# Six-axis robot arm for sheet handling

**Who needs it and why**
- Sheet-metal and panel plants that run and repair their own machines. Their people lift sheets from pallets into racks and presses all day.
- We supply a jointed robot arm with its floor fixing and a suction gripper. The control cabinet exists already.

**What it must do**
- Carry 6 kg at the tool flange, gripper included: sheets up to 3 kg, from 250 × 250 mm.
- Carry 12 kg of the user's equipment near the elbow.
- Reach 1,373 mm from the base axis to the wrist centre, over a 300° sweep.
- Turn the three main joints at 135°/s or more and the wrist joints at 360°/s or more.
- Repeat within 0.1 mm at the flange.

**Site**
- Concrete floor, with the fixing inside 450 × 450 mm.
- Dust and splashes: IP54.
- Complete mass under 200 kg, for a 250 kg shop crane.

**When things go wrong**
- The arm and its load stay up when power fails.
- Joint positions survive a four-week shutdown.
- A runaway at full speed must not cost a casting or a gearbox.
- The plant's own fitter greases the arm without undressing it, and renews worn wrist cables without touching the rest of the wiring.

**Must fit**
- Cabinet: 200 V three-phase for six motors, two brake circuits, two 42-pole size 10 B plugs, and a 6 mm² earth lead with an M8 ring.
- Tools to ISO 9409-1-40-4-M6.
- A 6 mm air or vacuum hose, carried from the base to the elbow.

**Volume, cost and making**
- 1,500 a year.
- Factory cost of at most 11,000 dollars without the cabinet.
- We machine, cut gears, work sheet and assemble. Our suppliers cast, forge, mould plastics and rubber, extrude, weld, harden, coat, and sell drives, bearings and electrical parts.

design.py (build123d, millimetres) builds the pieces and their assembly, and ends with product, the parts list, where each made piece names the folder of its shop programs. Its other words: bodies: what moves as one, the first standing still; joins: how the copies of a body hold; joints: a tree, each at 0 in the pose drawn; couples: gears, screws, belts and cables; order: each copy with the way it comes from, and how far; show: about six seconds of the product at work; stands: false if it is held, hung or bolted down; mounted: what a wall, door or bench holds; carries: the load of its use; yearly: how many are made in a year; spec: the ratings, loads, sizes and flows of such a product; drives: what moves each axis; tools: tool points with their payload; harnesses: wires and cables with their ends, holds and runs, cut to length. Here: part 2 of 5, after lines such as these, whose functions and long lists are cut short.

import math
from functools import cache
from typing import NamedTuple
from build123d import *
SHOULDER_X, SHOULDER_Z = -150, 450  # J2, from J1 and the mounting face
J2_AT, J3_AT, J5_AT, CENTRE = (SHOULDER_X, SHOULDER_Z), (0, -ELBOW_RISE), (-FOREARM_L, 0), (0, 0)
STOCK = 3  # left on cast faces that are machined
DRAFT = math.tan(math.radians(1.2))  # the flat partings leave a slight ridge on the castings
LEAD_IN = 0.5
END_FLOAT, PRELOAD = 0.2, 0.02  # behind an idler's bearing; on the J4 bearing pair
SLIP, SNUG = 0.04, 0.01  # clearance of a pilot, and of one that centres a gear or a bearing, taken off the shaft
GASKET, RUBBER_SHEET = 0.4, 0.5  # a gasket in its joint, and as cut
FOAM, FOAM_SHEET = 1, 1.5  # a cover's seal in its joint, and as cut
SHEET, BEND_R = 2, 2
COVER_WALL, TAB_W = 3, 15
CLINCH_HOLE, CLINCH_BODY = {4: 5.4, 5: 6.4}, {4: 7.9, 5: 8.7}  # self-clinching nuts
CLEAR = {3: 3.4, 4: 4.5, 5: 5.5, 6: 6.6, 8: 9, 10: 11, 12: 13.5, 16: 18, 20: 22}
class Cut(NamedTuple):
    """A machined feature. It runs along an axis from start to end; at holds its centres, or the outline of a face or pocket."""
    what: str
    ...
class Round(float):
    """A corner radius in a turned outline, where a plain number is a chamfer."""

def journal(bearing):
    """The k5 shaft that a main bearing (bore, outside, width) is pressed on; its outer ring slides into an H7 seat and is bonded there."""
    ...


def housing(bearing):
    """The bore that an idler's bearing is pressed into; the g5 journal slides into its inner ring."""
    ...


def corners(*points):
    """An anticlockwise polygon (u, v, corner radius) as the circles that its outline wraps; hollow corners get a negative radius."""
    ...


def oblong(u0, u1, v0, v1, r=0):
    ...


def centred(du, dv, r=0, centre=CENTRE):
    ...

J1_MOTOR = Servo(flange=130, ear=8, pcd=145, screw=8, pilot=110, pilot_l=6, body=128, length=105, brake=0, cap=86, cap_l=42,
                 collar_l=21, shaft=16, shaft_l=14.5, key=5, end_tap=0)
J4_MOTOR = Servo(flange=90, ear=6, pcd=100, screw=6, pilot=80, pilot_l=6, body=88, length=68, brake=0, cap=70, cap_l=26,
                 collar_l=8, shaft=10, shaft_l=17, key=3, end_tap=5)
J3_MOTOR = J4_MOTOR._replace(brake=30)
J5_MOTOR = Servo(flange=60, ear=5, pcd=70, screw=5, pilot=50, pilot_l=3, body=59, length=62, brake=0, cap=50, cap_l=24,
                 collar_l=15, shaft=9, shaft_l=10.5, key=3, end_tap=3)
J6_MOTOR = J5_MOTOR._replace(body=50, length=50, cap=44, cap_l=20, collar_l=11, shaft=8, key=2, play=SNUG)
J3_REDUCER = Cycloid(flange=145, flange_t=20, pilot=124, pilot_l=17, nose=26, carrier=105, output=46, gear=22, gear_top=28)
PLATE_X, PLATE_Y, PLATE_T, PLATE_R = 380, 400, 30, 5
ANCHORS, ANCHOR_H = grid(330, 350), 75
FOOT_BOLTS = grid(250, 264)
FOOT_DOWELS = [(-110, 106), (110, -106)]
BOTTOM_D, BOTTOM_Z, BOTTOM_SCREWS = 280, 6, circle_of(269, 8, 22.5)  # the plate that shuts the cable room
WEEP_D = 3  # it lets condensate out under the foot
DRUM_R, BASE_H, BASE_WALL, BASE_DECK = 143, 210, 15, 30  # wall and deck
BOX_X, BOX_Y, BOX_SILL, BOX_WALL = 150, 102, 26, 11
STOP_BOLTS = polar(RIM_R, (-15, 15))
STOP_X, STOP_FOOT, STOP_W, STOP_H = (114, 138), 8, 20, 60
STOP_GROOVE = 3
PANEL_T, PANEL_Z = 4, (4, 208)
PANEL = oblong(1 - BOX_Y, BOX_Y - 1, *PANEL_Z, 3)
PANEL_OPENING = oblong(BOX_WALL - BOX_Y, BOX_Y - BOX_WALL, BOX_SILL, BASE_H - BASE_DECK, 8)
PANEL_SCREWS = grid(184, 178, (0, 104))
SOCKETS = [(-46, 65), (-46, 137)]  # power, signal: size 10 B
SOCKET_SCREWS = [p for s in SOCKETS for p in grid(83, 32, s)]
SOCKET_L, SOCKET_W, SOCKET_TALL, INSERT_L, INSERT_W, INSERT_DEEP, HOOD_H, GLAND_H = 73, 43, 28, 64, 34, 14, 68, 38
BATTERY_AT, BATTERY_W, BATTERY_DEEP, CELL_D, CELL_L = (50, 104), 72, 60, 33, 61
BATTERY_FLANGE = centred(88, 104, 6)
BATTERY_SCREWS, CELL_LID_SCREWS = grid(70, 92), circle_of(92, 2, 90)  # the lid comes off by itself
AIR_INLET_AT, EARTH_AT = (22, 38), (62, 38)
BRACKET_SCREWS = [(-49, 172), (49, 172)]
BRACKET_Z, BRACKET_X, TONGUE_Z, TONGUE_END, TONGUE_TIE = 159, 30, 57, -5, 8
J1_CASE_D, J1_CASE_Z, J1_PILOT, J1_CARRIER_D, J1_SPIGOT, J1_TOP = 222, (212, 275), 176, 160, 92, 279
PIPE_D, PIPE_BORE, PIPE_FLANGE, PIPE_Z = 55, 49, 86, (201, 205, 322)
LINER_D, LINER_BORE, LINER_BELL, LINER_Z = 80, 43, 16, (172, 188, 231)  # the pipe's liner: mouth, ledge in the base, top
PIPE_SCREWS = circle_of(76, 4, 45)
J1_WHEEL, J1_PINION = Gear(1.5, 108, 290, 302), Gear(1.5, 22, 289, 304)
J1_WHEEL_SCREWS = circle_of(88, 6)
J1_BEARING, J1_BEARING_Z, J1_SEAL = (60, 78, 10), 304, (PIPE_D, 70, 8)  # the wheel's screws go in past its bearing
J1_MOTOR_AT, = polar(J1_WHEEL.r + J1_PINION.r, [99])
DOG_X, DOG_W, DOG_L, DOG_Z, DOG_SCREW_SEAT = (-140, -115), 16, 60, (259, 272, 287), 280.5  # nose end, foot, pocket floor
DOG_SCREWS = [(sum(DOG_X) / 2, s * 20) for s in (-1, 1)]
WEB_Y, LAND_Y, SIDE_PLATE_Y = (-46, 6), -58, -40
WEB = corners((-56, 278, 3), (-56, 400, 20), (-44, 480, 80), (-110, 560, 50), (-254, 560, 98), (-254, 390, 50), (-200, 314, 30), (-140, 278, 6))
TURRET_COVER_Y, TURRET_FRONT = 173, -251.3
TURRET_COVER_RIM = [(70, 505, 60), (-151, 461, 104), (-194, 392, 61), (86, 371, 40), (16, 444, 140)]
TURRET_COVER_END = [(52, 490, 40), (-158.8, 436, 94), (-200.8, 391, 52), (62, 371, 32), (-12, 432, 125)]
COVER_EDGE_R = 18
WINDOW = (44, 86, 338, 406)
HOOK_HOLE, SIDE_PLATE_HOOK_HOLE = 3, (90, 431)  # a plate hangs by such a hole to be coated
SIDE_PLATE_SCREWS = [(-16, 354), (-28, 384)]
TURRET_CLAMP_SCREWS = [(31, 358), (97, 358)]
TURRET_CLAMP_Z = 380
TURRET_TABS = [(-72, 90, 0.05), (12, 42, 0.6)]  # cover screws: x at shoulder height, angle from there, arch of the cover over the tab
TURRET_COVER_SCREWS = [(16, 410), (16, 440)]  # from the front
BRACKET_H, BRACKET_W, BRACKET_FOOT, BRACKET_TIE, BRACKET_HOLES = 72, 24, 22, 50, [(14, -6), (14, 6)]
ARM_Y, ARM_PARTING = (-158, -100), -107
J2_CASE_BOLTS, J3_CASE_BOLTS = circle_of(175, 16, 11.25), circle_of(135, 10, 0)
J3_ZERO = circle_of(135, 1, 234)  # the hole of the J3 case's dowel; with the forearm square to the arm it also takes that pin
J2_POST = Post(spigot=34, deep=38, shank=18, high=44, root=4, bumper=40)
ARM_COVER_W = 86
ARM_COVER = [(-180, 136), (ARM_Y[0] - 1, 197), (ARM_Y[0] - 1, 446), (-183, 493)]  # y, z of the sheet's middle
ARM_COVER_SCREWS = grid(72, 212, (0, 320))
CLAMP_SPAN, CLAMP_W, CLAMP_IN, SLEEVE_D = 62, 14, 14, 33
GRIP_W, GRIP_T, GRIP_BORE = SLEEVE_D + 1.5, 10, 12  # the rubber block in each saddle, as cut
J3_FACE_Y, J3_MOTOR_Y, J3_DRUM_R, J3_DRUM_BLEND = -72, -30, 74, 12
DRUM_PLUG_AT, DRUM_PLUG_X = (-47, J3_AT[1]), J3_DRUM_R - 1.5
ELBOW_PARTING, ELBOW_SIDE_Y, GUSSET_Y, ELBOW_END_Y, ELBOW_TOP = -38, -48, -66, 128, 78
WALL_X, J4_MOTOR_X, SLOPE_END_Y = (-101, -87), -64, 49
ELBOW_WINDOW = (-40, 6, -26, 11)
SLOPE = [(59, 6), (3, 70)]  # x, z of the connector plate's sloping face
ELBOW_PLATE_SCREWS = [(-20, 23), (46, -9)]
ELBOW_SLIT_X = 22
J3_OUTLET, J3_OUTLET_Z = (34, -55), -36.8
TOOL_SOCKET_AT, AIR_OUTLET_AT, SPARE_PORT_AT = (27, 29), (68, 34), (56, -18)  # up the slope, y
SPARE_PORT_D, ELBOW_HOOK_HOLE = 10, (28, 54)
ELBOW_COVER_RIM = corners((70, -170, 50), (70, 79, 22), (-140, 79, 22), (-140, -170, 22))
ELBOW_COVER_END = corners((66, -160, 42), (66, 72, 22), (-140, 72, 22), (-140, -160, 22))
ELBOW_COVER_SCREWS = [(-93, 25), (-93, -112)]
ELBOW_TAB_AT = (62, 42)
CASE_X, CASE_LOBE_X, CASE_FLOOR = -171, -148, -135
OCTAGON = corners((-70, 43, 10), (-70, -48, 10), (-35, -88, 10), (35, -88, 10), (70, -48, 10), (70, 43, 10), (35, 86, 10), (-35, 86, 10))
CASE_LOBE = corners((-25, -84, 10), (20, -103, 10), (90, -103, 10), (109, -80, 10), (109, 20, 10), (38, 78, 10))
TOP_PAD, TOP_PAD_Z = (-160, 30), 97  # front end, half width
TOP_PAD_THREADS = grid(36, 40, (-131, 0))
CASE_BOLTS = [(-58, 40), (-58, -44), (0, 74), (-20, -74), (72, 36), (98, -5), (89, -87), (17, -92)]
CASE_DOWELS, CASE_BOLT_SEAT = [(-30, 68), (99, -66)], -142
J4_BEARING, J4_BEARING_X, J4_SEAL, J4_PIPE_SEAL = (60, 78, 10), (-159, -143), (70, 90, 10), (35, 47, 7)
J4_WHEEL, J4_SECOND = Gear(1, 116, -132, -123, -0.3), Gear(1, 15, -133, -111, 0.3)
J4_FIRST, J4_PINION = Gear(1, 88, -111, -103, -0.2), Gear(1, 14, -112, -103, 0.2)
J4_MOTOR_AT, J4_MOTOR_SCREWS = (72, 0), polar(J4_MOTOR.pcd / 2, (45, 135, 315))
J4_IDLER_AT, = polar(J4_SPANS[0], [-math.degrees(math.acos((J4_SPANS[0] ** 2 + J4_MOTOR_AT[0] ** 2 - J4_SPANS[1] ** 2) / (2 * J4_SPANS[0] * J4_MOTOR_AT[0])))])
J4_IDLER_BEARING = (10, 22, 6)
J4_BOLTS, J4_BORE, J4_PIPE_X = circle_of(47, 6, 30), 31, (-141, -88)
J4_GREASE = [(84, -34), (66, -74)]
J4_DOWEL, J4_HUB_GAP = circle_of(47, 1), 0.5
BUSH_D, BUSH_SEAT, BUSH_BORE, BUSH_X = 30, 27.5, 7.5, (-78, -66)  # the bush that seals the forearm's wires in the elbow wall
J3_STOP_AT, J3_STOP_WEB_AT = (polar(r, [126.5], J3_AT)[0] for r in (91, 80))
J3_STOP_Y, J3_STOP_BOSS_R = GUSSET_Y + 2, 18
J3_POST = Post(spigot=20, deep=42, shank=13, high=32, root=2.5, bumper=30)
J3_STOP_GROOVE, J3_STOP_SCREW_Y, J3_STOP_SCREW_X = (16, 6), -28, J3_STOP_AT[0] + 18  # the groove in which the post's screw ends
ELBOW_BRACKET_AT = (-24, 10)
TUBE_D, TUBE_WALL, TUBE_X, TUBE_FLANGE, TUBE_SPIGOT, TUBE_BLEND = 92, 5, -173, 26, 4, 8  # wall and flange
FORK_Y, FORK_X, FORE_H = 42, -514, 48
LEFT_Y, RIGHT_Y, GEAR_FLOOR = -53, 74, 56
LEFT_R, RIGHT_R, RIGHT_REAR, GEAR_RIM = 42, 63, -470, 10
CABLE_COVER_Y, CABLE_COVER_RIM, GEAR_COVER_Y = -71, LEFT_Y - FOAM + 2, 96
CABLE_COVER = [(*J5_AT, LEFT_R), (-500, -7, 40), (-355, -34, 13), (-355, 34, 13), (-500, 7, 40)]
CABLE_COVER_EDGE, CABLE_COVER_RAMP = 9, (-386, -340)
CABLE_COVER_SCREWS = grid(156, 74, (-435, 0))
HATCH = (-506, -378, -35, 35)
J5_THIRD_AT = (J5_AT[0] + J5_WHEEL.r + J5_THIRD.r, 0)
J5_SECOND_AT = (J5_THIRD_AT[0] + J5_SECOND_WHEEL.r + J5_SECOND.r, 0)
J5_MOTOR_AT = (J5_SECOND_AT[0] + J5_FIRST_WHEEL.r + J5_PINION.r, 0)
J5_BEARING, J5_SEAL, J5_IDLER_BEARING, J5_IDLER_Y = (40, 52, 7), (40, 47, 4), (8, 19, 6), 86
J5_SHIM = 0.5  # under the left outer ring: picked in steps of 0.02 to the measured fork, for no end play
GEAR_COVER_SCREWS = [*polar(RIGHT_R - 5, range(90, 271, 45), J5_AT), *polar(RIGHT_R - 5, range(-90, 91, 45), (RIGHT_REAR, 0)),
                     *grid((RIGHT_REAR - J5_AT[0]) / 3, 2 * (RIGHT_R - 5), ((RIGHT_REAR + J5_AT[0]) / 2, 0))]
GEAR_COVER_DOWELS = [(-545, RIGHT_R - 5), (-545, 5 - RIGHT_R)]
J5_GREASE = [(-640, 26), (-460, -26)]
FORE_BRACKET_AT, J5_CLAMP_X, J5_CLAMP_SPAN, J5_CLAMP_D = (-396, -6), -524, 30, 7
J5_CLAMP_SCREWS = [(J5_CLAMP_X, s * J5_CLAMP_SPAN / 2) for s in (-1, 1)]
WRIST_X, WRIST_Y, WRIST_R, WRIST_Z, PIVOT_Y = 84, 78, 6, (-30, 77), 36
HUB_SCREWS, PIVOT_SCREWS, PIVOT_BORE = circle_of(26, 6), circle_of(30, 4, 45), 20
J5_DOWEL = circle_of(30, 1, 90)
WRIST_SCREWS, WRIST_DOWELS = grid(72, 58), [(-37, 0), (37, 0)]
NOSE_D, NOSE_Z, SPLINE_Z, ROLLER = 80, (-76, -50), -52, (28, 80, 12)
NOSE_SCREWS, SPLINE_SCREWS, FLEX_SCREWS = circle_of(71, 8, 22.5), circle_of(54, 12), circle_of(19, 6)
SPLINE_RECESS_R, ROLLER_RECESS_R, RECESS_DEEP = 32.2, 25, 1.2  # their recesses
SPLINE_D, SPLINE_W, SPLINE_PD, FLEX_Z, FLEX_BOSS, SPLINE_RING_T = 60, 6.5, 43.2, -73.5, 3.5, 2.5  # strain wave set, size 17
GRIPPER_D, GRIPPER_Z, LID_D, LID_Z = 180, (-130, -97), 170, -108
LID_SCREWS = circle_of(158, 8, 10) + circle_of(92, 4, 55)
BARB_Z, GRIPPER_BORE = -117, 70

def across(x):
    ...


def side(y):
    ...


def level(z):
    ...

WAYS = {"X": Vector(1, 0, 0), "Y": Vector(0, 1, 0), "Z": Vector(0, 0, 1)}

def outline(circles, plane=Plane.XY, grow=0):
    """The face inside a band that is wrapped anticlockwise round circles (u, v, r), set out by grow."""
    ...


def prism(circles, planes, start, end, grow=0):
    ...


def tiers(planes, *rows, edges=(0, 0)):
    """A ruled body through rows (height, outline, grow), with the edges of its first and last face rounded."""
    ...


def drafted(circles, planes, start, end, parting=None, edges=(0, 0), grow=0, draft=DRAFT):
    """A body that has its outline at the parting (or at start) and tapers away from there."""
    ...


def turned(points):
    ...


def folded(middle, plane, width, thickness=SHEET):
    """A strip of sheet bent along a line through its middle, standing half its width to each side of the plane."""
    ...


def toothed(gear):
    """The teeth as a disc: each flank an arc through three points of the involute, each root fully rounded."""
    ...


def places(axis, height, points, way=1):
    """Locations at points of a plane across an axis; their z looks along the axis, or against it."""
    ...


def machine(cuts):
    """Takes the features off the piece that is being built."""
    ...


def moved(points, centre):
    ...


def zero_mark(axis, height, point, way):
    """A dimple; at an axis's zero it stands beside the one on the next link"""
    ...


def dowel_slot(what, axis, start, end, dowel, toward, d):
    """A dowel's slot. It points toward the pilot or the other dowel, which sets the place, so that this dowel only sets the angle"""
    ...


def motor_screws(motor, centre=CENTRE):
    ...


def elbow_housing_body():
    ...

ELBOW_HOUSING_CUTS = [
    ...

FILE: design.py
    Cut("J3 case threads", "tap", "Y", J3_FACE_Y, J3_FACE_Y + 12, moved(J3_CASE_BOLTS, J3_AT), 6),
    dowel_slot("J3 case dowel slot", "Y", J3_FACE_Y, J3_FACE_Y + 9, *moved(J3_ZERO, J3_AT), J3_AT, 5),
    Cut("stop seat", "bore", "Y", GUSSET_Y - 2, J3_STOP_Y, [J3_STOP_AT], J3_POST.spigot + 8),
    Cut("stop socket", "seat", "Y", J3_STOP_Y, J3_STOP_Y + J3_POST.deep, [J3_STOP_AT], J3_POST.spigot),
    Cut("stop screw thread", "tap", "X", J3_STOP_SCREW_X, J3_STOP_AT[0] + J3_POST.spigot / 2 - 1, [(J3_STOP_SCREW_Y, J3_STOP_AT[1])], 5, True),
    Cut("grease outlet seat", "spot", "Z", J3_OUTLET_Z + 8, J3_OUTLET_Z, [J3_OUTLET], 11),
    Cut("J3 grease outlet", "tap", "Z", J3_OUTLET_Z, J3_OUTLET_Z - 14, [J3_OUTLET], 6),
    Cut("connector plate threads", "tap", "Y", ELBOW_SIDE_Y + SHEET, ELBOW_PARTING, ELBOW_PLATE_SCREWS, 5, True),
    Cut("gear case face", "face", "X", WALL_X[0] - 8, WALL_X[0], oblong(-72, 138, -164, 86)),
    Cut("pipe seal seat", "seat", "X", WALL_X[0], WALL_X[0] + J4_PIPE_SEAL[2], [CENTRE], J4_PIPE_SEAL[1]),
    Cut("pipe way", "bore", "X", WALL_X[0] + J4_PIPE_SEAL[2], J4_PIPE_X[1] + 2, [CENTRE], 38),
    Cut("wire way", "bore", "X", J4_PIPE_X[1] + 2, J4_MOTOR_X + 7, [CENTRE], 24, True),
    Cut("sealing bush seat", "bore", "X", J4_MOTOR_X + 7, BUSH_X[0], [CENTRE], BUSH_SEAT),
    Cut("idler bearing seat", "seat", "X", WALL_X[0], WALL_X[0] + J4_IDLER_BEARING[2] + END_FLOAT, [J4_IDLER_AT], housing(J4_IDLER_BEARING)),
    Cut("inner ring relief", "spot", "X", WALL_X[0] + J4_IDLER_BEARING[2], WALL_X[0] + 7, [J4_IDLER_AT], 18),
    Cut("pinion way", "bore", "X", WALL_X[0], J4_MOTOR_X, [J4_MOTOR_AT], 24, True),
    Cut("gear case threads", "tap", "X", WALL_X[0], WALL_X[0] + 11, CASE_BOLTS, 6),
    Cut("gear case dowels", "ream", "X", WALL_X[0], WALL_X[0] + 8, CASE_DOWELS, 6),
    Cut("J3 motor face", "bore", "Y", J3_MOTOR_Y + 5, J3_MOTOR_Y, [J3_AT], 127),
    Cut("cover face", "face", "Y", ELBOW_END_Y + 5, ELBOW_END_Y, oblong(-106, -80, -150, 62)),
    Cut("J3 motor seat", "seat", "Y", J3_FACE_Y + J3_REDUCER.pilot_l + 3, J3_MOTOR_Y + 4, [J3_AT], J3_MOTOR.pilot, True),
    Cut("J3 motor seat", "lead-in", "Y", J3_MOTOR_Y, J3_MOTOR_Y - 1, [J3_AT], J3_MOTOR.pilot),
    Cut("J3 motor threads", "tap", "Y", J3_MOTOR_Y, J3_MOTOR_Y - 11, motor_screws(J3_MOTOR, J3_AT), 6),
    Cut("cover threads", "tap", "Y", ELBOW_END_Y, ELBOW_END_Y - 10, ELBOW_COVER_SCREWS, 5),
    Cut("spare thread's seat", "spot", "X", DRUM_PLUG_X + 3, DRUM_PLUG_X, [DRUM_PLUG_AT], 11),
    Cut("spare thread", "tap", "X", DRUM_PLUG_X, DRUM_PLUG_X - 9, [DRUM_PLUG_AT], 6),
    Cut("J4 motor face", "face", "X", J4_MOTOR_X + 7, J4_MOTOR_X, oblong(22, 150, -56, 56)),
    Cut("bracket face", "pocket", "X", J4_MOTOR_X + 7, J4_MOTOR_X, oblong(-37, 40, -3, 60, 10.5)),
    Cut("J4 motor seat", "seat", "X", J4_MOTOR_X, J4_MOTOR_X - 7, [J4_MOTOR_AT], J4_MOTOR.pilot),
    Cut("J4 motor threads", "tap", "X", J4_MOTOR_X, J4_MOTOR_X - 11, moved(J4_MOTOR_SCREWS, J4_MOTOR_AT), 6),
    Cut("bracket threads", "tap", "X", J4_MOTOR_X, J4_MOTOR_X - 8, moved([p[::-1] for p in BRACKET_HOLES], ELBOW_BRACKET_AT), 4),
]


def make_elbow_housing():
    with BuildPart() as casting:
        add(elbow_housing_body())
        machine(ELBOW_HOUSING_CUTS)
    return casting.part


J4_GEAR_ROOM = [(0, 0, J4_WHEEL.tip + 3), (*J4_IDLER_AT, J4_FIRST.tip + 3), (*J4_MOTOR_AT, 14)]


def j4_gear_case_body():
    back = WALL_X[0] + STOCK
    with BuildPart() as body:
        add(drafted(OCTAGON, across, back, CASE_X, edges=(0, 4), grow=0.5))
        add(drafted(CASE_LOBE, across, back, CASE_LOBE_X, edges=(0, 4)))
        fillet(body.edges(Select.NEW), 3)
        add(drafted(oblong(-TOP_PAD[1], TOP_PAD[1], 70, TOP_PAD_Z + STOCK, 4), across, back, TOP_PAD[0], edges=(0, 2)))
        fillet(body.edges(Select.NEW), 3)
        add(drafted(J4_GEAR_ROOM, across, back + 1, CASE_FLOOR, edges=(0, 3)), mode=Mode.SUBTRACT)
        add(drafted([(0, 0, 33)], across, CASE_FLOOR + 1, CASE_X - 1, draft=2 * DRAFT), mode=Mode.SUBTRACT)
    return body.part


J4_GEAR_CASE_CUTS = [
    Cut("joint face", "face", "X", WALL_X[0] + 5, WALL_X[0] - GASKET, oblong(-75, 114, -108, 105)),
    Cut("rear bearing seat", "seat", "X", CASE_FLOOR, J4_BEARING_X[1], [CENTRE], J4_BEARING[1]),
    Cut("bearing shoulder", "bore", "X", J4_BEARING_X[1], CASE_X, [CENTRE], 73, True),
    Cut("idler bearing seat", "seat", "X", CASE_FLOOR, CASE_FLOOR - J4_IDLER_BEARING[2], [J4_IDLER_AT], housing(J4_IDLER_BEARING)),
    Cut("inner ring relief", "spot", "X", CASE_FLOOR - J4_IDLER_BEARING[2], CASE_FLOOR - 7, [J4_IDLER_AT], 18),
    Cut("bolt holes", "drill", "X", WALL_X[0], CASE_BOLT_SEAT, CASE_BOLTS, CLEAR[6], True),
    Cut("dowel hole", "ream", "X", WALL_X[0], WALL_X[0] - 9, CASE_DOWELS[1:], 6),
    dowel_slot("dowel slot", "X", WALL_X[0], WALL_X[0] - 9, *CASE_DOWELS, 6),
    Cut("seal seat", "seat", "X", CASE_X, J4_BEARING_X[0] - 1, [CENTRE], J4_SEAL[1]),
    Cut("front bearing seat", "seat", "X", J4_BEARING_X[0] - 1, J4_BEARING_X[0] + J4_BEARING[2], [CENTRE], J4_BEARING[1]),
    Cut("bolt counterbores", "spot", "X", CASE_X, CASE_BOLT_SEAT, CASE_BOLTS, 11),
    Cut("grease ports", "tap", "X", CASE_LOBE_X, CASE_FLOOR, J4_GREASE, 6, True),
    zero_mark("X", CASE_X, (TUBE_D / 2 + 4, 0), -1),
    Cut("equipment pad", "face", "Z", TOP_PAD_Z + 5, TOP_PAD_Z, oblong(-165, -95, -35, 35)),
    Cut("equipment and eye bolt threads", "tap", "Z", TOP_PAD_Z, TOP_PAD_Z - 10, TOP_PAD_THREADS, 6),
]


def make_j4_gear_case():
    with BuildPart() as case:
        add(j4_gear_case_body())
        machine(J4_GEAR_CASE_CUTS)
    return case.part


GEAR_CHEEK = [(*J5_AT, RIGHT_R), (RIGHT_REAR, 0, RIGHT_R)]


def forearm_body():
    left, right = LEFT_Y - STOCK, RIGHT_Y + STOCK
    with BuildPart() as body:
        add(prism([(*J5_AT, RIGHT_R), (-425, 0, RIGHT_R), (-322, 0, 16), (-425, 0, RIGHT_R)], side, FORK_Y - 8, right + 2))
        add(prism(CABLE_COVER, side, -FORK_Y + 4, left - 2))
        add(drafted(corners((-700, left, 4), (-290, left, 4), (-290, 34, 4), (-404, right + 0.5, 30), (-700, right + 0.5, 4)), level, -70, 70, 0), mode=Mode.INTERSECT)
        add(drafted(corners((-540, LEFT_Y + 0.5, 12), (-330, LEFT_Y + 0.5, 12), (-316, -18, 30), (-316, 18, 30), (-380, 50, 40), (-540, 50, 12)), level, -FORE_H, FORE_H, 0, edges=(7, 7)))
        fillet(body.edges(Select.NEW), 3)
        add(prism([(0, 0, TUBE_D / 2)], across, -345, TUBE_X + 10) & drafted(oblong(-400, TUBE_X + STOCK + 1, -60, 60, 4), level, -50, 50, 0))
        fillet(body.edges(Select.NEW).filter_by_position(Axis.Y, LEFT_Y, 20), TUBE_BLEND)
        add(drafted(oblong(-720, FORK_X, -FORK_Y, FORK_Y, 6), level, -70, 70, 0, draft=-DRAFT), mode=Mode.SUBTRACT)
    return body.part


def forearm_rooms():
    """The cored tube with the J5 motor's room and hatch, and the gear room"""
    with BuildPart() as tube:
        bore, step = TUBE_D / 2 - TUBE_WALL, TUBE_X - TUBE_FLANGE
        add(Location(across(0)) * turned([(0, -380), (bore, -380), (bore, step, 5), (J4_BORE / 2, step), (J4_BORE / 2, TUBE_X + 35), (0, TUBE_X + 35)]))
        add(tiers(side, *[(y, oblong(HATCH[0] - 1, HATCH[1] + 5, 7 - FORE_H, FORE_H - 7, 10), 0) for y in (-FORK_Y, FORK_Y - 1.5)]))
        add(prism(oblong(*HATCH, 11), side, 0, LEFT_Y - 35))
    return [tube.part, tiers(side, (GEAR_FLOOR, GEAR_CHEEK, -GEAR_RIM), (RIGHT_Y + 40, GEAR_CHEEK, -GEAR_RIM), edges=(2, 0))]


J4_SEAT_X = TUBE_X - TUBE_SPIGOT - J4_HUB_GAP
FOREARM_CUTS = [
    Cut("gear cover face", "face", "Y", RIGHT_Y + 5, RIGHT_Y, oblong(-682, -385, -66, 66)),
    Cut("right pivot bearing seat", "seat", "Y", GEAR_FLOOR, GEAR_FLOOR - J5_BEARING[2], [J5_AT], J5_BEARING[1]),
    Cut("pivot seal seat", "seat", "Y", GEAR_FLOOR - J5_BEARING[2], FORK_Y - 1, [J5_AT], J5_SEAL[1], True),
    Cut("idler bearing seats", "seat", "Y", GEAR_FLOOR, GEAR_FLOOR - J5_IDLER_BEARING[2], [J5_SECOND_AT, J5_THIRD_AT], housing(J5_IDLER_BEARING)),
    Cut("inner ring reliefs", "spot", "Y", GEAR_FLOOR - J5_IDLER_BEARING[2], GEAR_FLOOR - 7, [J5_SECOND_AT, J5_THIRD_AT], 15),
    Cut("pinion way", "bore", "Y", GEAR_FLOOR, FORK_Y - 2, [J5_MOTOR_AT], 28, True),
    Cut("gear cover threads", "tap", "Y", RIGHT_Y, RIGHT_Y - 10, GEAR_COVER_SCREWS, 4),
    Cut("gear cover dowels", "ream", "Y", RIGHT_Y, RIGHT_Y - 6, GEAR_COVER_DOWELS, 4),
    Cut("cable cover face", "face", "Y", LEFT_Y - 5, LEFT_Y, oblong(-662, -338, -52, 52)),
    Cut("left pivot bearing seat", "seat", "Y", LEFT_Y, LEFT_Y + J5_BEARING[2] + J5_SHIM, [J5_AT], J5_BEARING[1]),
    Cut("left pivot shoulder", "bore", "Y", LEFT_Y + J5_BEARING[2] + J5_SHIM, 1 - FORK_Y, [J5_AT], J5_BEARING[0] + 1, True),
    Cut("J5 motor face", "pocket", "Y", FORK_Y - 3, FORK_Y, oblong(HATCH[0] + 1, HATCH[1] - 1, HATCH[2] + 1, HATCH[3] - 1, 10.5)),
    Cut("J5 motor seat", "seat", "Y", FORK_Y, FORK_Y + 4, [J5_MOTOR_AT], J5_MOTOR.pilot),
    Cut("J5 motor threads", "tap", "Y", FORK_Y, FORK_Y + 8.5, motor_screws(J5_MOTOR, J5_MOTOR_AT), 5),
    Cut("bracket threads", "tap", "Y", FORK_Y, FORK_Y + 8, moved([(v, -u) for u, v in BRACKET_HOLES], FORE_BRACKET_AT), 4),
    Cut("cable cover threads", "tap", "Y", LEFT_Y, LEFT_Y + 12, CABLE_COVER_SCREWS, 6),
    Cut("cable clamp threads", "tap", "Y", LEFT_Y, -FORK_Y, J5_CLAMP_SCREWS, 4, True),
    Cut("J4 face", "face", "X", TUBE_X + 5, TUBE_X, centred(96, 96)),
    Cut("J4 hub seat", "seat", "X", TUBE_X, J4_SEAT_X, [CENTRE], J4_BEARING[0]),
    Cut("wire way", "bore", "X", J4_SEAT_X, TUBE_X - TUBE_FLANGE, [CENTRE], J4_BORE + 3, True),
    Cut("J4 bolt threads", "tap", "X", J4_SEAT_X, TUBE_X - TUBE_FLANGE, J4_BOLTS, 6, True),
    Cut("J4 dowel", "ream", "X", J4_SEAT_X, J4_SEAT_X - 5, J4_DOWEL, 4),
    zero_mark("Y", TUBE_D / 2, (TUBE_X - 8, 0), 1),
    zero_mark("X", J5_AT[0] - RIGHT_R, (FORK_Y + 5, 0), -1),
]


def make_forearm():
    with BuildPart() as forearm:
        add(forearm_body())
        add(forearm_rooms(), mode=Mode.SUBTRACT)
        machine(FOREARM_CUTS)
    return forearm.part


def j5_cable_cover_body():
    rim, shoulder, wall = CABLE_COVER_RIM, LEFT_Y - 7, 4
    ramp = corners((-700, CABLE_COVER_Y - 0.3, 8), (CABLE_COVER_RAMP[0], CABLE_COVER_Y - 0.3, 8), (CABLE_COVER_RAMP[1], LEFT_Y - 3, 6), (-330, 0, 8), (-700, 0, 8))
    with BuildPart() as hollow:
        add(tiers(side, (rim + 1, CABLE_COVER, -5), (shoulder, CABLE_COVER, -5.3), (CABLE_COVER_Y + wall, CABLE_COVER, -CABLE_COVER_EDGE - 2)))
        add(prism(ramp, level, -60, 60, -wall), mode=Mode.INTERSECT)
        for x, z in CABLE_COVER_SCREWS:
            add(drafted([(x, z, 11), (x + 6 * (x > -400), 1.3 * z, 14)], side, CABLE_COVER_Y, rim + 2, draft=2 * DRAFT), mode=Mode.SUBTRACT)
    with BuildPart() as body:
        add(tiers(side, (rim, CABLE_COVER, 0.1), (shoulder, CABLE_COVER, -0.2), (CABLE_COVER_Y, CABLE_COVER, -CABLE_COVER_EDGE), edges=(0, 2.5)))
        add(prism(ramp, level, -60, 60), mode=Mode.INTERSECT)
        add(hollow.part, mode=Mode.SUBTRACT)
    return body.part

J5_CABLE_COVER_CUTS = [
    Cut("joint face", "face", "Y", LEFT_Y + 4, LEFT_Y - FOAM, oblong(-660, -338, -50, 50)),
    Cut("screw holes", "drill", "Y", LEFT_Y, LEFT_Y - 7, CABLE_COVER_SCREWS, CLEAR[6], True),
    Cut("screw seats", "spot", "Y", CABLE_COVER_Y, LEFT_Y - 6, CABLE_COVER_SCREWS, 14),
]


def make_j5_cable_cover():
    with BuildPart() as cover:
        add(j5_cable_cover_body())
        machine(J5_CABLE_COVER_CUTS)
    return cover.part


GEAR_COVER_FACE = RIGHT_Y + GASKET


def j5_gear_cover_body():
    """It closes the right cheek and carries the outer bearings of the two idlers"""
    rim = GEAR_COVER_FACE - 2
    with BuildPart() as body:
        add(drafted(GEAR_CHEEK, side, rim, GEAR_COVER_FACE + 9))
        add(drafted(GEAR_CHEEK, side, rim + 2, GEAR_COVER_Y, edges=(0, 6), grow=-2, draft=0.35))
        fillet(body.edges(Select.NEW), 3)
        add(drafted(GEAR_CHEEK, side, rim - 1, GEAR_COVER_Y - 5, edges=(0, 3), grow=-GEAR_RIM + 1, draft=0.35), mode=Mode.SUBTRACT)
        add(drafted([(*J5_THIRD_AT, 15), (*J5_SECOND_AT, 15)], side, GEAR_COVER_Y - 3, J5_IDLER_Y - 2, draft=3 * DRAFT))
        fillet(body.edges(Select.NEW), 3)
        add([drafted([(*port, 7.5)], side, GEAR_COVER_Y - 3, GEAR_COVER_Y - 10, edges=(0, 1.5), draft=3 * DRAFT) for port in J5_GREASE])
    return body.part


J5_GEAR_COVER_CUTS = [
    Cut("joint face", "face", "Y", GEAR_COVER_FACE - 4, GEAR_COVER_FACE, oblong(-682, -403, -66, 66)),
    Cut("bearing boss", "pocket", "Y", J5_IDLER_Y - 3, J5_IDLER_Y, oblong(J5_THIRD_AT[0] - 18, J5_SECOND_AT[0] + 18, -18, 18, 10.5)),
    Cut("idler bearing seats", "seat", "Y", J5_IDLER_Y, J5_IDLER_Y + J5_IDLER_BEARING[2] + END_FLOAT, [J5_SECOND_AT, J5_THIRD_AT], housing(J5_IDLER_BEARING)),
    Cut("inner ring reliefs", "spot", "Y", J5_IDLER_Y + J5_IDLER_BEARING[2], J5_IDLER_Y + 7, [J5_SECOND_AT, J5_THIRD_AT], 15),
    Cut("screw holes", "drill", "Y", GEAR_COVER_FACE, GEAR_COVER_FACE + 9, GEAR_COVER_SCREWS, CLEAR[4], True),
    Cut("dowel hole", "ream", "Y", GEAR_COVER_FACE, GEAR_COVER_FACE + 4.5, GEAR_COVER_DOWELS[1:], 4),
    dowel_slot("dowel slot", "Y", GEAR_COVER_FACE, GEAR_COVER_FACE + 4.5, *GEAR_COVER_DOWELS, 4),
    Cut("screw seats", "spot", "Y", GEAR_COVER_Y, GEAR_COVER_FACE + 8, GEAR_COVER_SCREWS, 8),
    Cut("grease ports", "tap", "Y", GEAR_COVER_Y, GEAR_COVER_Y - 10, J5_GREASE, 6, True),
]


def make_j5_gear_cover():
    with BuildPart() as cover:
        add(j5_gear_cover_body())
        machine(J5_GEAR_COVER_CUTS)
    return cover.part


def wrist_housing_body():
    return drafted(centred(WRIST_X, WRIST_Y, WRIST_R), level, WRIST_Z[0] - 2, WRIST_Z[1], edges=(0, 2.5))


def wrist_room():
    """The cored room of the J6 motor, with a groove from its mouth up, in which the plugged and tied wires slide in"""
    low, top = WRIST_Z
    with BuildPart() as room:
        add(prism(centred(62, 63, 7), level, low - 45, low + 12))
        add(prism(centred(62, 53, 7), level, low, 30))
        add(prism(oblong(-6, 6, -32, 0, 3), level, low - 45, 30))
        add(tiers(level, (24, centred(68, 64, 7), 0), (top - 5, centred(68, 64, 7), 0), edges=(3, 3)))
    return room.part


WRIST_HOUSING_CUTS = [
    Cut("joint face", "face", "Z", WRIST_Z[0] - 4, WRIST_Z[0] + GASKET, centred(88, 82)),
    Cut("flange body threads", "tap", "Z", WRIST_Z[0] + GASKET, WRIST_Z[0] + 12, WRIST_SCREWS, 5),
    Cut("dowel hole", "ream", "Z", WRIST_Z[0] + GASKET, WRIST_Z[0] + 6, WRIST_DOWELS[1:], 4),
    dowel_slot("dowel slot", "Z", WRIST_Z[0] + GASKET, WRIST_Z[0] + 6, *WRIST_DOWELS, 4),
    Cut("gear hub seat", "seat", "Y", WRIST_Y / 2, PIVOT_Y, [CENTRE], J5_BEARING[0]),
    Cut("gear hub threads", "tap", "Y", PIVOT_Y, 26, HUB_SCREWS, 5, True),
    Cut("gear hub dowel", "ream", "Y", PIVOT_Y, PIVOT_Y - 5, J5_DOWEL, 4),
    Cut("hollow pivot seat", "seat", "Y", -WRIST_Y / 2, -PIVOT_Y, [CENTRE], J5_BEARING[0]),
    Cut("cable way", "bore", "Y", -PIVOT_Y, -26, [CENTRE], PIVOT_BORE, True),
    Cut("hollow pivot threads", "tap", "Y", -PIVOT_Y, -26, PIVOT_SCREWS, 4, True),
]


def make_wrist_housing():
    with BuildPart() as casting:
        add(wrist_housing_body())
        add(wrist_room(), mode=Mode.SUBTRACT)
        machine(WRIST_HOUSING_CUTS)
    return casting.part


# ================================================================ moulded covers and sheet
def tub(rim, end, rim_y, end_y, wall=0):
    """A cover's outer body, or with a wall the room inside it."""
    return tiers(side, (rim_y, rim, -wall), (end_y - wall, end, -wall), edges=(0, COVER_EDGE_R - wall))


def on_skin(body, start, way):
    """The place where a line from inside leaves a body; its z looks out of the face."""
    point, normal = max(body.find_intersection_points(Axis(start, way)), key=lambda hit: hit[0].dot(Vector(way)))
    return Location(Plane(point, WAYS["Y"] - normal * normal.Y, normal))


def cover_tab(seat, plate_y, arch=0):
    """A tab bent from a plate that lies across y, to lie under a screw's seat in a cover that arches so high over it."""
    plane = Plane(seat).offset(-COVER_WALL - arch - SHEET / 2)
    root = (plate_y - plane.origin.Y) / plane.x_dir.Y
    inward = Vector(plane.z_dir.Y, -plane.x_dir.Y) * 14
    return folded([(TAB_W / 2, 0), (root, 0), (root + inward.X, inward.Y)], Plane(plane.origin, plane.x_dir, -plane.y_dir), TAB_W)


@cache
def turret_tub(wall=0):
    return tub(TURRET_COVER_RIM, TURRET_COVER_END, SIDE_PLATE_Y, TURRET_COVER_Y, wall)


def turret_cover_notches():
    """It is open round the J2 drum and the J1 motor"""
    return [drafted(oblong(*x, 300, top, 3), side, y, -60, draft=-DRAFT)
            for x, top, y in (((-280, -108), 600, WEB_Y[1] + 1), ((-200, 0), 350, WEB_Y[1] + 1), ((-88, 60), 356, J1_MOTOR_AT[1] + 68))]


TAB_Y = SIDE_PLATE_Y + 17
TURRET_TAB_SEATS = [on_skin(turret_tub(), (x, TAB_Y, SHOULDER_Z), (math.cos(math.radians(a)), 0, math.sin(math.radians(a)))) for x, a, _ in TURRET_TABS]
TURRET_FRONT_SEATS = places("X", TURRET_FRONT - COVER_WALL - 0.15, TURRET_COVER_SCREWS, -1)


def make_turret_cover():
    with BuildPart() as cover:
        add(turret_tub())
        add([turret_tub(COVER_WALL), *turret_cover_notches()], mode=Mode.SUBTRACT)
        with Locations(*TURRET_TAB_SEATS, *TURRET_FRONT_SEATS):
            Cylinder(CLEAR[5] / 2, 10, mode=Mode.SUBTRACT)
    return cover.part


def make_turret_side_plate():
    with BuildPart() as plate:
        with BuildSketch(side(SIDE_PLATE_Y)):
            add(outline(TURRET_COVER_RIM, grow=-COVER_WALL - 0.8))
            add(outline(WEB, grow=0.5), mode=Mode.SUBTRACT)
            add(outline(oblong(-300, -106, 300, 600)), mode=Mode.SUBTRACT)
            add(outline(oblong(WINDOW[0], WINDOW[1], 300, WINDOW[3], 3)), mode=Mode.SUBTRACT)
            with Locations(*SIDE_PLATE_SCREWS):
                Circle(CLEAR[6] / 2, mode=Mode.SUBTRACT)
            with Locations(*TURRET_CLAMP_SCREWS):
                Circle(CLINCH_HOLE[5] / 2, mode=Mode.SUBTRACT)
            with Locations(SIDE_PLATE_HOOK_HOLE):
                Circle(HOOK_HOLE / 2, mode=Mode.SUBTRACT)
        extrude(amount=-SHEET)
        for seat, (*_, arch) in zip(TURRET_TAB_SEATS, TURRET_TABS):
            out = Plane(seat).z_dir
            with Locations(Location(Plane((seat.position.X, SIDE_PLATE_Y, seat.position.Z), (out.X, 0, out.Z), (0, 1, 0)))):
                Box(22, TAB_W + 5, 10, mode=Mode.SUBTRACT)  # bend reliefs
            add(cover_tab(seat, SIDE_PLATE_Y + SHEET / 2, arch))
            with Locations(seat):
                Cylinder(CLINCH_HOLE[5] / 2, 14, mode=Mode.SUBTRACT)
    return plate.part


@cache
def elbow_tub(wall=0):
    return tub(ELBOW_COVER_RIM, ELBOW_COVER_END, ELBOW_SIDE_Y + SHEET + 1, ELBOW_END_Y + COVER_WALL, wall)


def elbow_cover_notches():
    """It is open to the front, round the J3 drum and at the connector plate."""
    return [prism(oblong(-160, WALL_X[0] + 1, -200, 100), side, -60, 150),
            prism(oblong(-70, J3_MOTOR_Y, -200, -34, 4), across, -160, 90),
            prism(oblong(-70, SLOPE_END_Y + 1, 4, 100, 4), across, -160, 90)]


ELBOW_TAB_SEAT = on_skin(elbow_tub(), (0, *ELBOW_TAB_AT), (1, 0, 0))
ELBOW_END_SEATS = places("Y", ELBOW_END_Y + COVER_WALL, ELBOW_COVER_SCREWS)


def make_elbow_cover():
    with BuildPart() as cover:
        add(elbow_tub())
        add([elbow_tub(COVER_WALL), *elbow_cover_notches()], mode=Mode.SUBTRACT)
        with Locations(ELBOW_TAB_SEAT, *ELBOW_END_SEATS):
            Cylinder(CLEAR[5] / 2, 10, mode=Mode.SUBTRACT)
    return cover.part


SLOPE_RUN = Vector(SLOPE[1][0] - SLOPE[0][0], 0, SLOPE[1][1] - SLOPE[0][1])
SLOPE_FACE = Plane((SLOPE[0][0], 0, SLOPE[0][1]), SLOPE_RUN, (SLOPE_RUN.Z, 0, -SLOPE_RUN.X))  # x up the slope, y to the left
TOOL_SOCKET_SEAT, AIR_OUTLET_SEAT, SPARE_PORT_SEAT = (Location(SLOPE_FACE) * Pos(u, -y) for u, y in (TOOL_SOCKET_AT, AIR_OUTLET_AT, SPARE_PORT_AT))


def make_elbow_connector_plate():
    def beside(along, off):
        p = SLOPE_FACE.from_local_coords((along, 0, off))
        return p.X, p.Z

    run, (x0, x1, z0, z1) = SLOPE_RUN.length, ELBOW_WINDOW
    with BuildPart() as plate:
        left, right = ELBOW_SIDE_Y + SHEET / 2, SLOPE_END_Y - SHEET / 2
        add(folded([(left, -8), (left, -1), (right, -1), (right, 4)], Plane(SLOPE_FACE.origin + SLOPE_RUN / 2, (0, 1, 0), -SLOPE_FACE.x_dir), run))
        add(prism(corners((x0 + 1, z1, 2), (x1, z1, 3), (x1, z0 + 2, 2), (58, z0 + 2, 3), (58, -3, 2), beside(0, -6), beside(run, -6), (-10, 70, 2), (x0 + 1, 70, 2)),
                  side, ELBOW_SIDE_Y, ELBOW_SIDE_Y + SHEET))
        add(prism(corners(beside(run, 3), beside(0, 3), (61, 13, 1), (61, 74, 16), (6, 74, 1)), side, SLOPE_END_Y - SHEET, SLOPE_END_Y))
        add(cover_tab(ELBOW_TAB_SEAT, right))
        with Locations(ELBOW_TAB_SEAT):
            Cylinder(CLINCH_HOLE[5] / 2, 12, mode=Mode.SUBTRACT)
        with Locations(*places("Y", ELBOW_SIDE_Y, ELBOW_PLATE_SCREWS)):
            Cylinder(CLEAR[5] / 2, 6, mode=Mode.SUBTRACT)
        with BuildSketch(side(ELBOW_SIDE_Y)):
            with Locations((ELBOW_SLIT_X, -3)):
                SlotOverall(24, SHEET, rotation=90)
            with Locations((ELBOW_SLIT_X, -19)):
                SlotOverall(8, 3)
        extrude(amount=-SHEET, mode=Mode.SUBTRACT)
        with Locations(*places("Y", SLOPE_END_Y, [ELBOW_HOOK_HOLE])):
            Cylinder(HOOK_HOLE / 2, 6, mode=Mode.SUBTRACT)
        for seat, d in ((TOOL_SOCKET_SEAT, 20.5), (AIR_OUTLET_SEAT, 14.5), (SPARE_PORT_SEAT, SPARE_PORT_D)):
            with Locations(seat):
                Cylinder(d / 2, 6, mode=Mode.SUBTRACT)
    return plate.part


def flap_seat(tip, root, hand):
    """On the outer face of a flap of the arm's cable cover, where its clamp sits: y along the cable, z outward."""
    run = (Vector(0, *root) - Vector(0, *tip)).normalized()
    out = WAYS["X"].cross(run * hand)
    return Location(Plane(Vector(0, *tip) + run * CLAMP_IN + out * (SHEET / 2), (1, 0, 0), out))


FLAP_SEATS = [flap_seat(ARM_COVER[0], ARM_COVER[1], 1), flap_seat(ARM_COVER[3], ARM_COVER[2], -1)]
FLAP_SCREWS = [seat * Pos(s * CLAMP_SPAN / 2, 0) for seat in FLAP_SEATS for s in (-1, 1)]


def make_arm_cable_cover():
    with BuildPart() as cover:
        add(folded(ARM_COVER, Plane.YZ, ARM_COVER_W))
        fillet([e for e in cover.edges() if abs(e.length - SHEET) < 1e-3 and not ARM_COVER[1][1] - 20 < e.center().Z < ARM_COVER[2][1] + 20], 5)
        with Locations(*places("Y", ARM_Y[0], ARM_COVER_SCREWS)):
            Cylinder(CLEAR[6] / 2, 6, mode=Mode.SUBTRACT)
        with Locations(*FLAP_SCREWS):
            Cylinder(CLEAR[4] / 2, 6, mode=Mode.SUBTRACT)
    return cover.part


def saddle(bundle, span, width, thickness=SHEET):
    """A strap over a bundle; its two feet lie on z = 0."""
    leg, end, low, top = (bundle + thickness) / 2, span / 2 + 6, thickness / 2, bundle + thickness / 2
    return folded([(-end, low), (-leg, low), (-leg, top), (leg, top), (leg, low), (end, low)], Plane.XZ, width, thickness)


def make_arm_cable_clamp():
    with BuildPart() as clamp:
        add(saddle(SLEEVE_D, CLAMP_SPAN, CLAMP_W))
        with GridLocations(CLAMP_SPAN, 0, 2, 1):
            Cylinder(CLINCH_HOLE[4] / 2, 10, mode=Mode.SUBTRACT)
    return clamp.part


def make_arm_cable_grip():
    """The saddle squeezes it onto the harness, where the sleeve ends. The knife slit that lets it over the wires is not drawn"""
    with BuildPart() as grip:
        with BuildSketch():
            RectangleRounded(GRIP_W, GRIP_W, 3)
            Circle(GRIP_BORE / 2, mode=Mode.SUBTRACT)
        extrude(amount=GRIP_T)
    return grip.part


def make_j5_cable_clamp():
    """It holds the J6 strands on the left cheek"""
    with BuildPart() as clamp:
        add(saddle(J5_CLAMP_D, J5_CLAMP_SPAN, 10, 1))
        with GridLocations(J5_CLAMP_SPAN, 0, 2, 1):
            Cylinder(CLEAR[4] / 2, 10, mode=Mode.SUBTRACT)
    return clamp.part


def make_turret_cable_clamp():
    (left, z), (right, _) = TURRET_CLAMP_SCREWS
    middle, foot, top = (left + right) / 2, SIDE_PLATE_Y - SHEET / 2, TURRET_CLAMP_Z - SHEET / 2
    legs = [middle + s * (SLEEVE_D + SHEET) / 2 for s in (-1, 1)]
    with BuildPart() as clamp:
        add(folded([(legs[0], z - 9), (legs[0], top), (legs[1], top), (legs[1], z - 9)], side(SIDE_PLATE_Y - 16), 20))
        for leg, end in zip(legs, (left - 7, right + 7)):
            add(folded([(end, foot), (leg, foot), (leg, foot - 10)], level(z), 18))
        with Locations(*places("Y", SIDE_PLATE_Y, TURRET_CLAMP_SCREWS)):
            Cylinder(CLEAR[5] / 2, 6, mode=Mode.SUBTRACT)
    return clamp.part


def make_cable_bracket():
    """An angle that a bundle is tied to"""
    with BuildPart() as bracket:
        add(folded([(BRACKET_FOOT, SHEET / 2), (SHEET / 2, SHEET / 2), (SHEET / 2, BRACKET_H)], Plane.XZ, BRACKET_W))
        fillet(bracket.edges().filter_by(Axis.X).group_by(Axis.Z)[-1], 5)
        with Locations(*BRACKET_HOLES):
            Cylinder(CLEAR[4] / 2, 6, mode=Mode.SUBTRACT)
        with BuildSketch(Plane.YZ):
            with Locations((0, BRACKET_TIE - 10), (0, BRACKET_TIE + 10)):
                SlotOverall(12, 4)
        extrude(amount=SHEET, mode=Mode.SUBTRACT)
    return bracket.part


def make_base_cable_bracket():
    """It holds the harness low in the base, which leaves a long bow to take up the J1 twist"""
    x, wide = BOX_X - SHEET / 2, BRACKET_SCREWS[1][0] + 7
    with BuildPart() as bracket:
        add(folded([(x, BRACKET_SCREWS[0][1] + 6), (x, BRACKET_Z), (BRACKET_X, BRACKET_Z), (BRACKET_X, TONGUE_Z), (TONGUE_END, TONGUE_Z)], Plane.XZ, 2 * wide))
        for s in (-1, 1):
            waist = [(TONGUE_END - 1, s * BRACKET_W / 2), (60, s * BRACKET_W / 2, 10), (135, s * (wide + 2)), (TONGUE_END - 1, s * (wide + 2))]
            add(prism(corners(*waist[::s]), level, 0, BASE_H), mode=Mode.SUBTRACT)
            add(prism(centred(8, 14, 2, (TONGUE_TIE, s * BRACKET_W / 2)), level, 0, BRACKET_Z), mode=Mode.SUBTRACT)  # the tie lies in it
        with Locations(*places("X", BOX_X, BRACKET_SCREWS)):
            Cylinder(CLINCH_HOLE[4] / 2, 6, mode=Mode.SUBTRACT)
    return bracket.part


def make_connector_panel():
    with BuildPart() as panel:
        with BuildSketch(across(BOX_X)):
            add(outline(PANEL))
            with Locations(*SOCKETS):
                RectangleRounded(INSERT_L + 2, INSERT_W + 2, 2, mode=Mode.SUBTRACT)
            with Locations(BATTERY_AT):
                RectangleRounded(BATTERY_W + 1, BATTERY_W + 1, 6, mode=Mode.SUBTRACT)
            for points, d in ((PANEL_SCREWS, CLEAR[8]), (SOCKET_SCREWS + moved(BATTERY_SCREWS + CELL_LID_SCREWS, BATTERY_AT), 4), (BRACKET_SCREWS, CLEAR[4]),
                              ([AIR_INLET_AT], 14.5), ([EARTH_AT], CLEAR[8])):
                with Locations(*points):
                    Circle(d / 2, mode=Mode.SUBTRACT)
        extrude(amount=PANEL_T)
    return panel.part


def make_base_bottom_plate():
    with BuildPart() as plate:
        with BuildSketch():
            Circle(BOTTOM_D / 2)
            Circle(WEEP_D / 2, mode=Mode.SUBTRACT)
            with Locations(*BOTTOM_SCREWS):
                Circle(CLEAR[4] / 2, mode=Mode.SUBTRACT)
        extrude(amount=SHEET)
    return plate.part


def gasket(outside, openings, holes, thickness=RUBBER_SHEET):
    """A flat seal as cut, from z = 0 up, with holes (centres, diameter)"""
    with BuildPart() as seal:
        with BuildSketch():
            add(outline(outside))
            for opening in openings:
                add(opening, mode=Mode.SUBTRACT)
            for points, d in holes:
                with Locations(*points):
                    Circle(d / 2, mode=Mode.SUBTRACT)
        extrude(amount=thickness)
    return seal.part


def make_j4_gasket():
    edge = corners(*[(y, z, 8) for y, z in ((-69.5, 42), (-69.5, -48), (-34, -86), (20, -101), (90, -101), (107, -80), (107, 19), (34, 80), (-34, 80))])
    return gasket(edge, [outline(J4_GEAR_ROOM)], [(CASE_BOLTS + CASE_DOWELS, CLEAR[6])])


def make_motor_gasket():
    return gasket(centred(J5_MOTOR.flange, J5_MOTOR.flange, 6), [outline([(0, 0, J5_MOTOR.pilot / 2 + 0.25)])], [(motor_screws(J5_MOTOR), CLEAR[5])])


def make_j5_gasket():
    return gasket(GEAR_CHEEK, [outline(GEAR_CHEEK, grow=-GEAR_RIM)], [(GEAR_COVER_SCREWS + GEAR_COVER_DOWELS, CLEAR[4])])


def make_wrist_gasket():
    return gasket(centred(WRIST_X, WRIST_Y, WRIST_R), [outline(centred(62, 63, 7))], [(WRIST_SCREWS, CLEAR[5]), (WRIST_DOWELS, CLEAR[4])])


def make_gripper_gasket():
    return gasket([(0, 0, LID_D / 2 - 0.5)], [outline([(0, 0, GRIPPER_BORE / 2)])], [(LID_SCREWS, CLEAR[4])], RUBBER_SHEET)


def make_panel_seal():
    return gasket(PANEL, [outline(PANEL_OPENING)], [(PANEL_SCREWS, CLEAR[8])], FOAM_SHEET)


def make_battery_seal():
    return gasket(BATTERY_FLANGE, [outline(centred(BATTERY_W + 1, BATTERY_W + 1, 6))], [(BATTERY_SCREWS + CELL_LID_SCREWS, CLEAR[4])], FOAM_SHEET)


def make_bottom_seal():
    return gasket([(0, 0, BOTTOM_D / 2)], [outline([(0, 0, DRUM_R - BASE_WALL)])], [(BOTTOM_SCREWS, CLEAR[4])], FOAM_SHEET)


def make_cable_cover_seal():
    return gasket(CABLE_COVER, [outline([(*J5_AT, 31), (-384, -24, 7), (-384, 24, 7)])], [(CABLE_COVER_SCREWS, CLEAR[6])], FOAM_SHEET)


# ================================================================ milled pieces
FLOOR_PLATE_CUTS = [
    Cut("anchor holes", "drill", "Z", PLATE_T, 0, ANCHORS, CLEAR[20], True),
    Cut("base threads", "tap", "Z", PLATE_T, 0, FOOT_BOLTS, 16, True),
    Cut("dowel holes", "ream", "Z", PLATE_T, 0, FOOT_DOWELS, 10, True),
]


def make_floor_plate():
    with BuildPart() as plate:
        with BuildSketch():
            RectangleRounded(PLATE_X, PLATE_Y, PLATE_R)
        extrude(amount=PLATE_T)
        machine(FLOOR_PLATE_CUTS)
    return plate.part


STOP_L = 92
J1_STOP_CUTS = [
    *[Cut("step beside the post", "pocket", "Z", STOP_H, STOP_FOOT, oblong(STOP_X[0] - 15, STOP_X[1] + 15, *sorted((s * STOP_W / 2, s * 60)), 10.5)) for s in (-1, 1)],
    Cut("bolt holes", "drill", "Z", STOP_FOOT, 0, STOP_BOLTS, CLEAR[12], True),
    Cut("groove in the post", "pocket", "X", STOP_X[1], STOP_X[1] - STOP_GROOVE / 2, oblong(-STOP_GROOVE / 2, STOP_GROOVE / 2, STOP_FOOT, STOP_H - 4, 1.3)),
]


def make_j1_stop():
    """The post holds the drive's peak torque. A run-in at speed bends it over, which takes up the energy; it is then renewed."""
    with BuildPart() as stop:
        add(prism(oblong(*STOP_X, -STOP_L / 2, STOP_L / 2), level, 0, STOP_H))
        machine(J1_STOP_CUTS)
    return stop.part


J1_STOP_DOG_CUTS = [
    *[Cut("step beside the nose", "pocket", "Z", *DOG_Z[:2], oblong(DOG_X[0] - 15, DOG_X[1] + 15, *sorted((s * DOG_W / 2, s * 45)), 10.5)) for s in (-1, 1)],
    Cut("counterbores", "spot", "Z", DOG_Z[1], DOG_SCREW_SEAT, DOG_SCREWS, 14),
    Cut("screw holes", "drill", "Z", *DOG_Z[1:], DOG_SCREWS, CLEAR[8], True),
]


def make_j1_stop_dog():
    """Its foot is let into the turret, whose pocket takes the blow"""
    with BuildPart() as dog:
        add(prism(oblong(*DOG_X, -DOG_L / 2, DOG_L / 2), level, DOG_Z[0], DOG_Z[2]))
        machine(J1_STOP_DOG_CUTS)
    return dog.part


WRIST_SCREW_SEAT = NOSE_Z[1] + 5
WRIST_FLANGE_BODY_CUTS = [
    Cut("O-ring recess", "bore", "Z", NOSE_Z[1], NOSE_Z[1] + RECESS_DEEP, [CENTRE], 2 * SPLINE_RECESS_R),
    Cut("circular spline seat", "seat", "Z", NOSE_Z[1] + RECESS_DEEP, -39, [CENTRE], SPLINE_D),
    Cut("nose threads", "tap", "Z", NOSE_Z[1], NOSE_Z[1] + 7, NOSE_SCREWS, 3),
    Cut("screw counterbores", "spot", "Z", NOSE_Z[1], WRIST_SCREW_SEAT, WRIST_SCREWS, 9.5),
    Cut("screw holes", "drill", "Z", NOSE_Z[1], WRIST_Z[0], WRIST_SCREWS, CLEAR[5], True),
    Cut("J6 motor seat", "seat", "Z", -39, WRIST_Z[0] + 1, [CENTRE], J6_MOTOR.pilot),
    Cut("J6 motor seat", "lead-in", "Z", WRIST_Z[0], WRIST_Z[0] - 1, [CENTRE], J6_MOTOR.pilot),
    Cut("J6 motor threads", "tap", "Z", WRIST_Z[0], WRIST_Z[0] - 9, motor_screws(J6_MOTOR), 5),
    Cut("dowel holes", "ream", "Z", WRIST_Z[0], WRIST_Z[0] - 5, WRIST_DOWELS, 4),
    zero_mark("Y", WRIST_Y / 2, (0, NOSE_Z[1] + 4), 1),
]


def make_wrist_flange_body():
    with BuildPart() as body:
        with BuildSketch(level(NOSE_Z[1])):
            RectangleRounded(WRIST_X, WRIST_Y, WRIST_R)
        extrude(amount=WRIST_Z[0] - NOSE_Z[1])
        machine(WRIST_FLANGE_BODY_CUTS)
    return body.part


# ================================================================ turned pieces and gears; their z is the coordinate along their axis in the link
class Turned(NamedTuple):
    """A round piece: its half section (r, z, chamfer) from the inside of the lower end outward, teeth, holes and a keyway (width, depth from the axis)."""
    section: list
    gears: tuple = ()
    cuts: tuple = ()
    keyway: tuple = ()


def rim(gear):
    return [(gear.tip, gear.low), (gear.tip, gear.high)]


def keyway_of(motor):
    return motor.key, motor.shaft / 2 + 0.45 * motor.key


def round_piece(piece):
    under_teeth = {gear.tip: gear.tip - 2.5 * gear.module for gear in piece.gears}
    bore = [p for p in piece.section if p[0] and p[0] <= piece.section[0][0] + 2]
    with BuildPart() as part:
        add(turned([(under_teeth.get(p[0], p[0]), *p[1:]) for p in piece.section]))
        for gear in piece.gears:
            add(toothed(gear) - prism([(0, 0, under_teeth[gear.tip] - 0.2)], level, gear.low, gear.high))
        if piece.keyway:
            add(prism(oblong(0, piece.keyway[1], -piece.keyway[0] / 2, piece.keyway[0] / 2), level, bore[0][1] - 1, max(p[1] for p in bore) + 1), mode=Mode.SUBTRACT)
        machine(piece.cuts)
    return part.part


J1_CENTRE_BORE, J1_WHEEL_SEAT = 62, J1_WHEEL.high - 5.5
J1_CENTRE_BORE_Z, J1_HUB_BORE, J1_SHOULDER_D = J1_WHEEL.low + 6, PIPE_D + 1, J1_BEARING[0] + 5
J1_CENTRE_GEAR = Turned(
    [(J1_CENTRE_BORE / 2, J1_WHEEL.low, LEAD_IN), *rim(J1_WHEEL), (J1_SHOULDER_D / 2, J1_WHEEL.high), (J1_SHOULDER_D / 2, J1_BEARING_Z), (journal(J1_BEARING) / 2, J1_BEARING_Z),
     (journal(J1_BEARING) / 2, J1_BEARING_Z + 9.5, LEAD_IN), (J1_HUB_BORE / 2, J1_BEARING_Z + 9.5, LEAD_IN),
     (J1_HUB_BORE / 2, J1_CENTRE_BORE_Z, LEAD_IN), (J1_CENTRE_BORE / 2, J1_CENTRE_BORE_Z)], (J1_WHEEL,),
    (Cut("counterbores", "spot", "Z", J1_WHEEL.high, J1_WHEEL_SEAT, J1_WHEEL_SCREWS, 9.5),
     Cut("screw holes", "drill", "Z", J1_WHEEL.high, J1_WHEEL.low, J1_WHEEL_SCREWS, CLEAR[5], True)))
J1_MOTOR_PINION = Turned([(J1_MOTOR.shaft / 2, J1_PINION.low, LEAD_IN), *rim(J1_PINION), (J1_MOTOR.shaft / 2, J1_PINION.high, LEAD_IN)],
                         (J1_PINION,), keyway=keyway_of(J1_MOTOR))
J1_PIPE = Turned(
    [(PIPE_BORE / 2, PIPE_Z[0], 1.5), (PIPE_FLANGE / 2, PIPE_Z[0], LEAD_IN), (PIPE_FLANGE / 2, PIPE_Z[1], LEAD_IN), (PIPE_D / 2, PIPE_Z[1]),
     (PIPE_D / 2, PIPE_Z[2], 1), (PIPE_BORE / 2, PIPE_Z[2], 1)], cuts=(Cut("screw holes", "drill", "Z", *PIPE_Z[:2], PIPE_SCREWS, CLEAR[4], True),))

J1_LINER = Turned(  # shut in between the base's ledge and the pipe; its bell mouth keeps the harness off the edges of both
    [(LINER_BORE / 2, LINER_Z[0], Round(LINER_BELL)), (LINER_D / 2, LINER_Z[0], Round(2)), (LINER_D / 2, LINER_Z[1]), (J1_SPIGOT / 2 - 0.5, LINER_Z[1], LEAD_IN),
     (J1_SPIGOT / 2 - 0.5, LINER_Z[1] + 7, LEAD_IN), (33, LINER_Z[1] + 7), (33, PIPE_Z[0] - 0.2, LEAD_IN), (PIPE_BORE / 2 - 0.2, PIPE_Z[0] - 0.2),
     (PIPE_BORE / 2 - 0.2, LINER_Z[2], 1), (LINER_BORE / 2, LINER_Z[2], Round(1.5))])


def stop_post(post, foot=()):
    """The ductile shank holds the drive's peak torque. A run-in at speed bends it at its root, which takes up the energy and spares socket and screw; it is then renewed."""
    r = (post.spigot - SLIP) / 2
    return [(0, -post.deep), *(foot or [(r, -post.deep, 1)]), (r, 0, LEAD_IN), (post.shank / 2, 0, Round(post.root)), (post.shank / 2, post.high, 1), (0, post.high)]


def grooved_foot(post, middle, d, width):
    r, low, high = (post.spigot - SLIP) / 2, middle - width / 2, middle + width / 2
    return [(r - 0.5, -post.deep, LEAD_IN), (r - 0.5, low), (d / 2, low), (d / 2, high), (r, high)]


J2_STOP = Turned(stop_post(J2_POST), cuts=(Cut("screw thread", "tap", "Z", -J2_POST.deep, 14 - J2_POST.deep, [CENTRE], 8),))  # it meets the turret's land
J3_STOP = Turned(stop_post(J3_POST, grooved_foot(J3_POST, J3_STOP_Y - J3_STOP_SCREW_Y, *J3_STOP_GROOVE)))  # it meets the lug on the upper arm
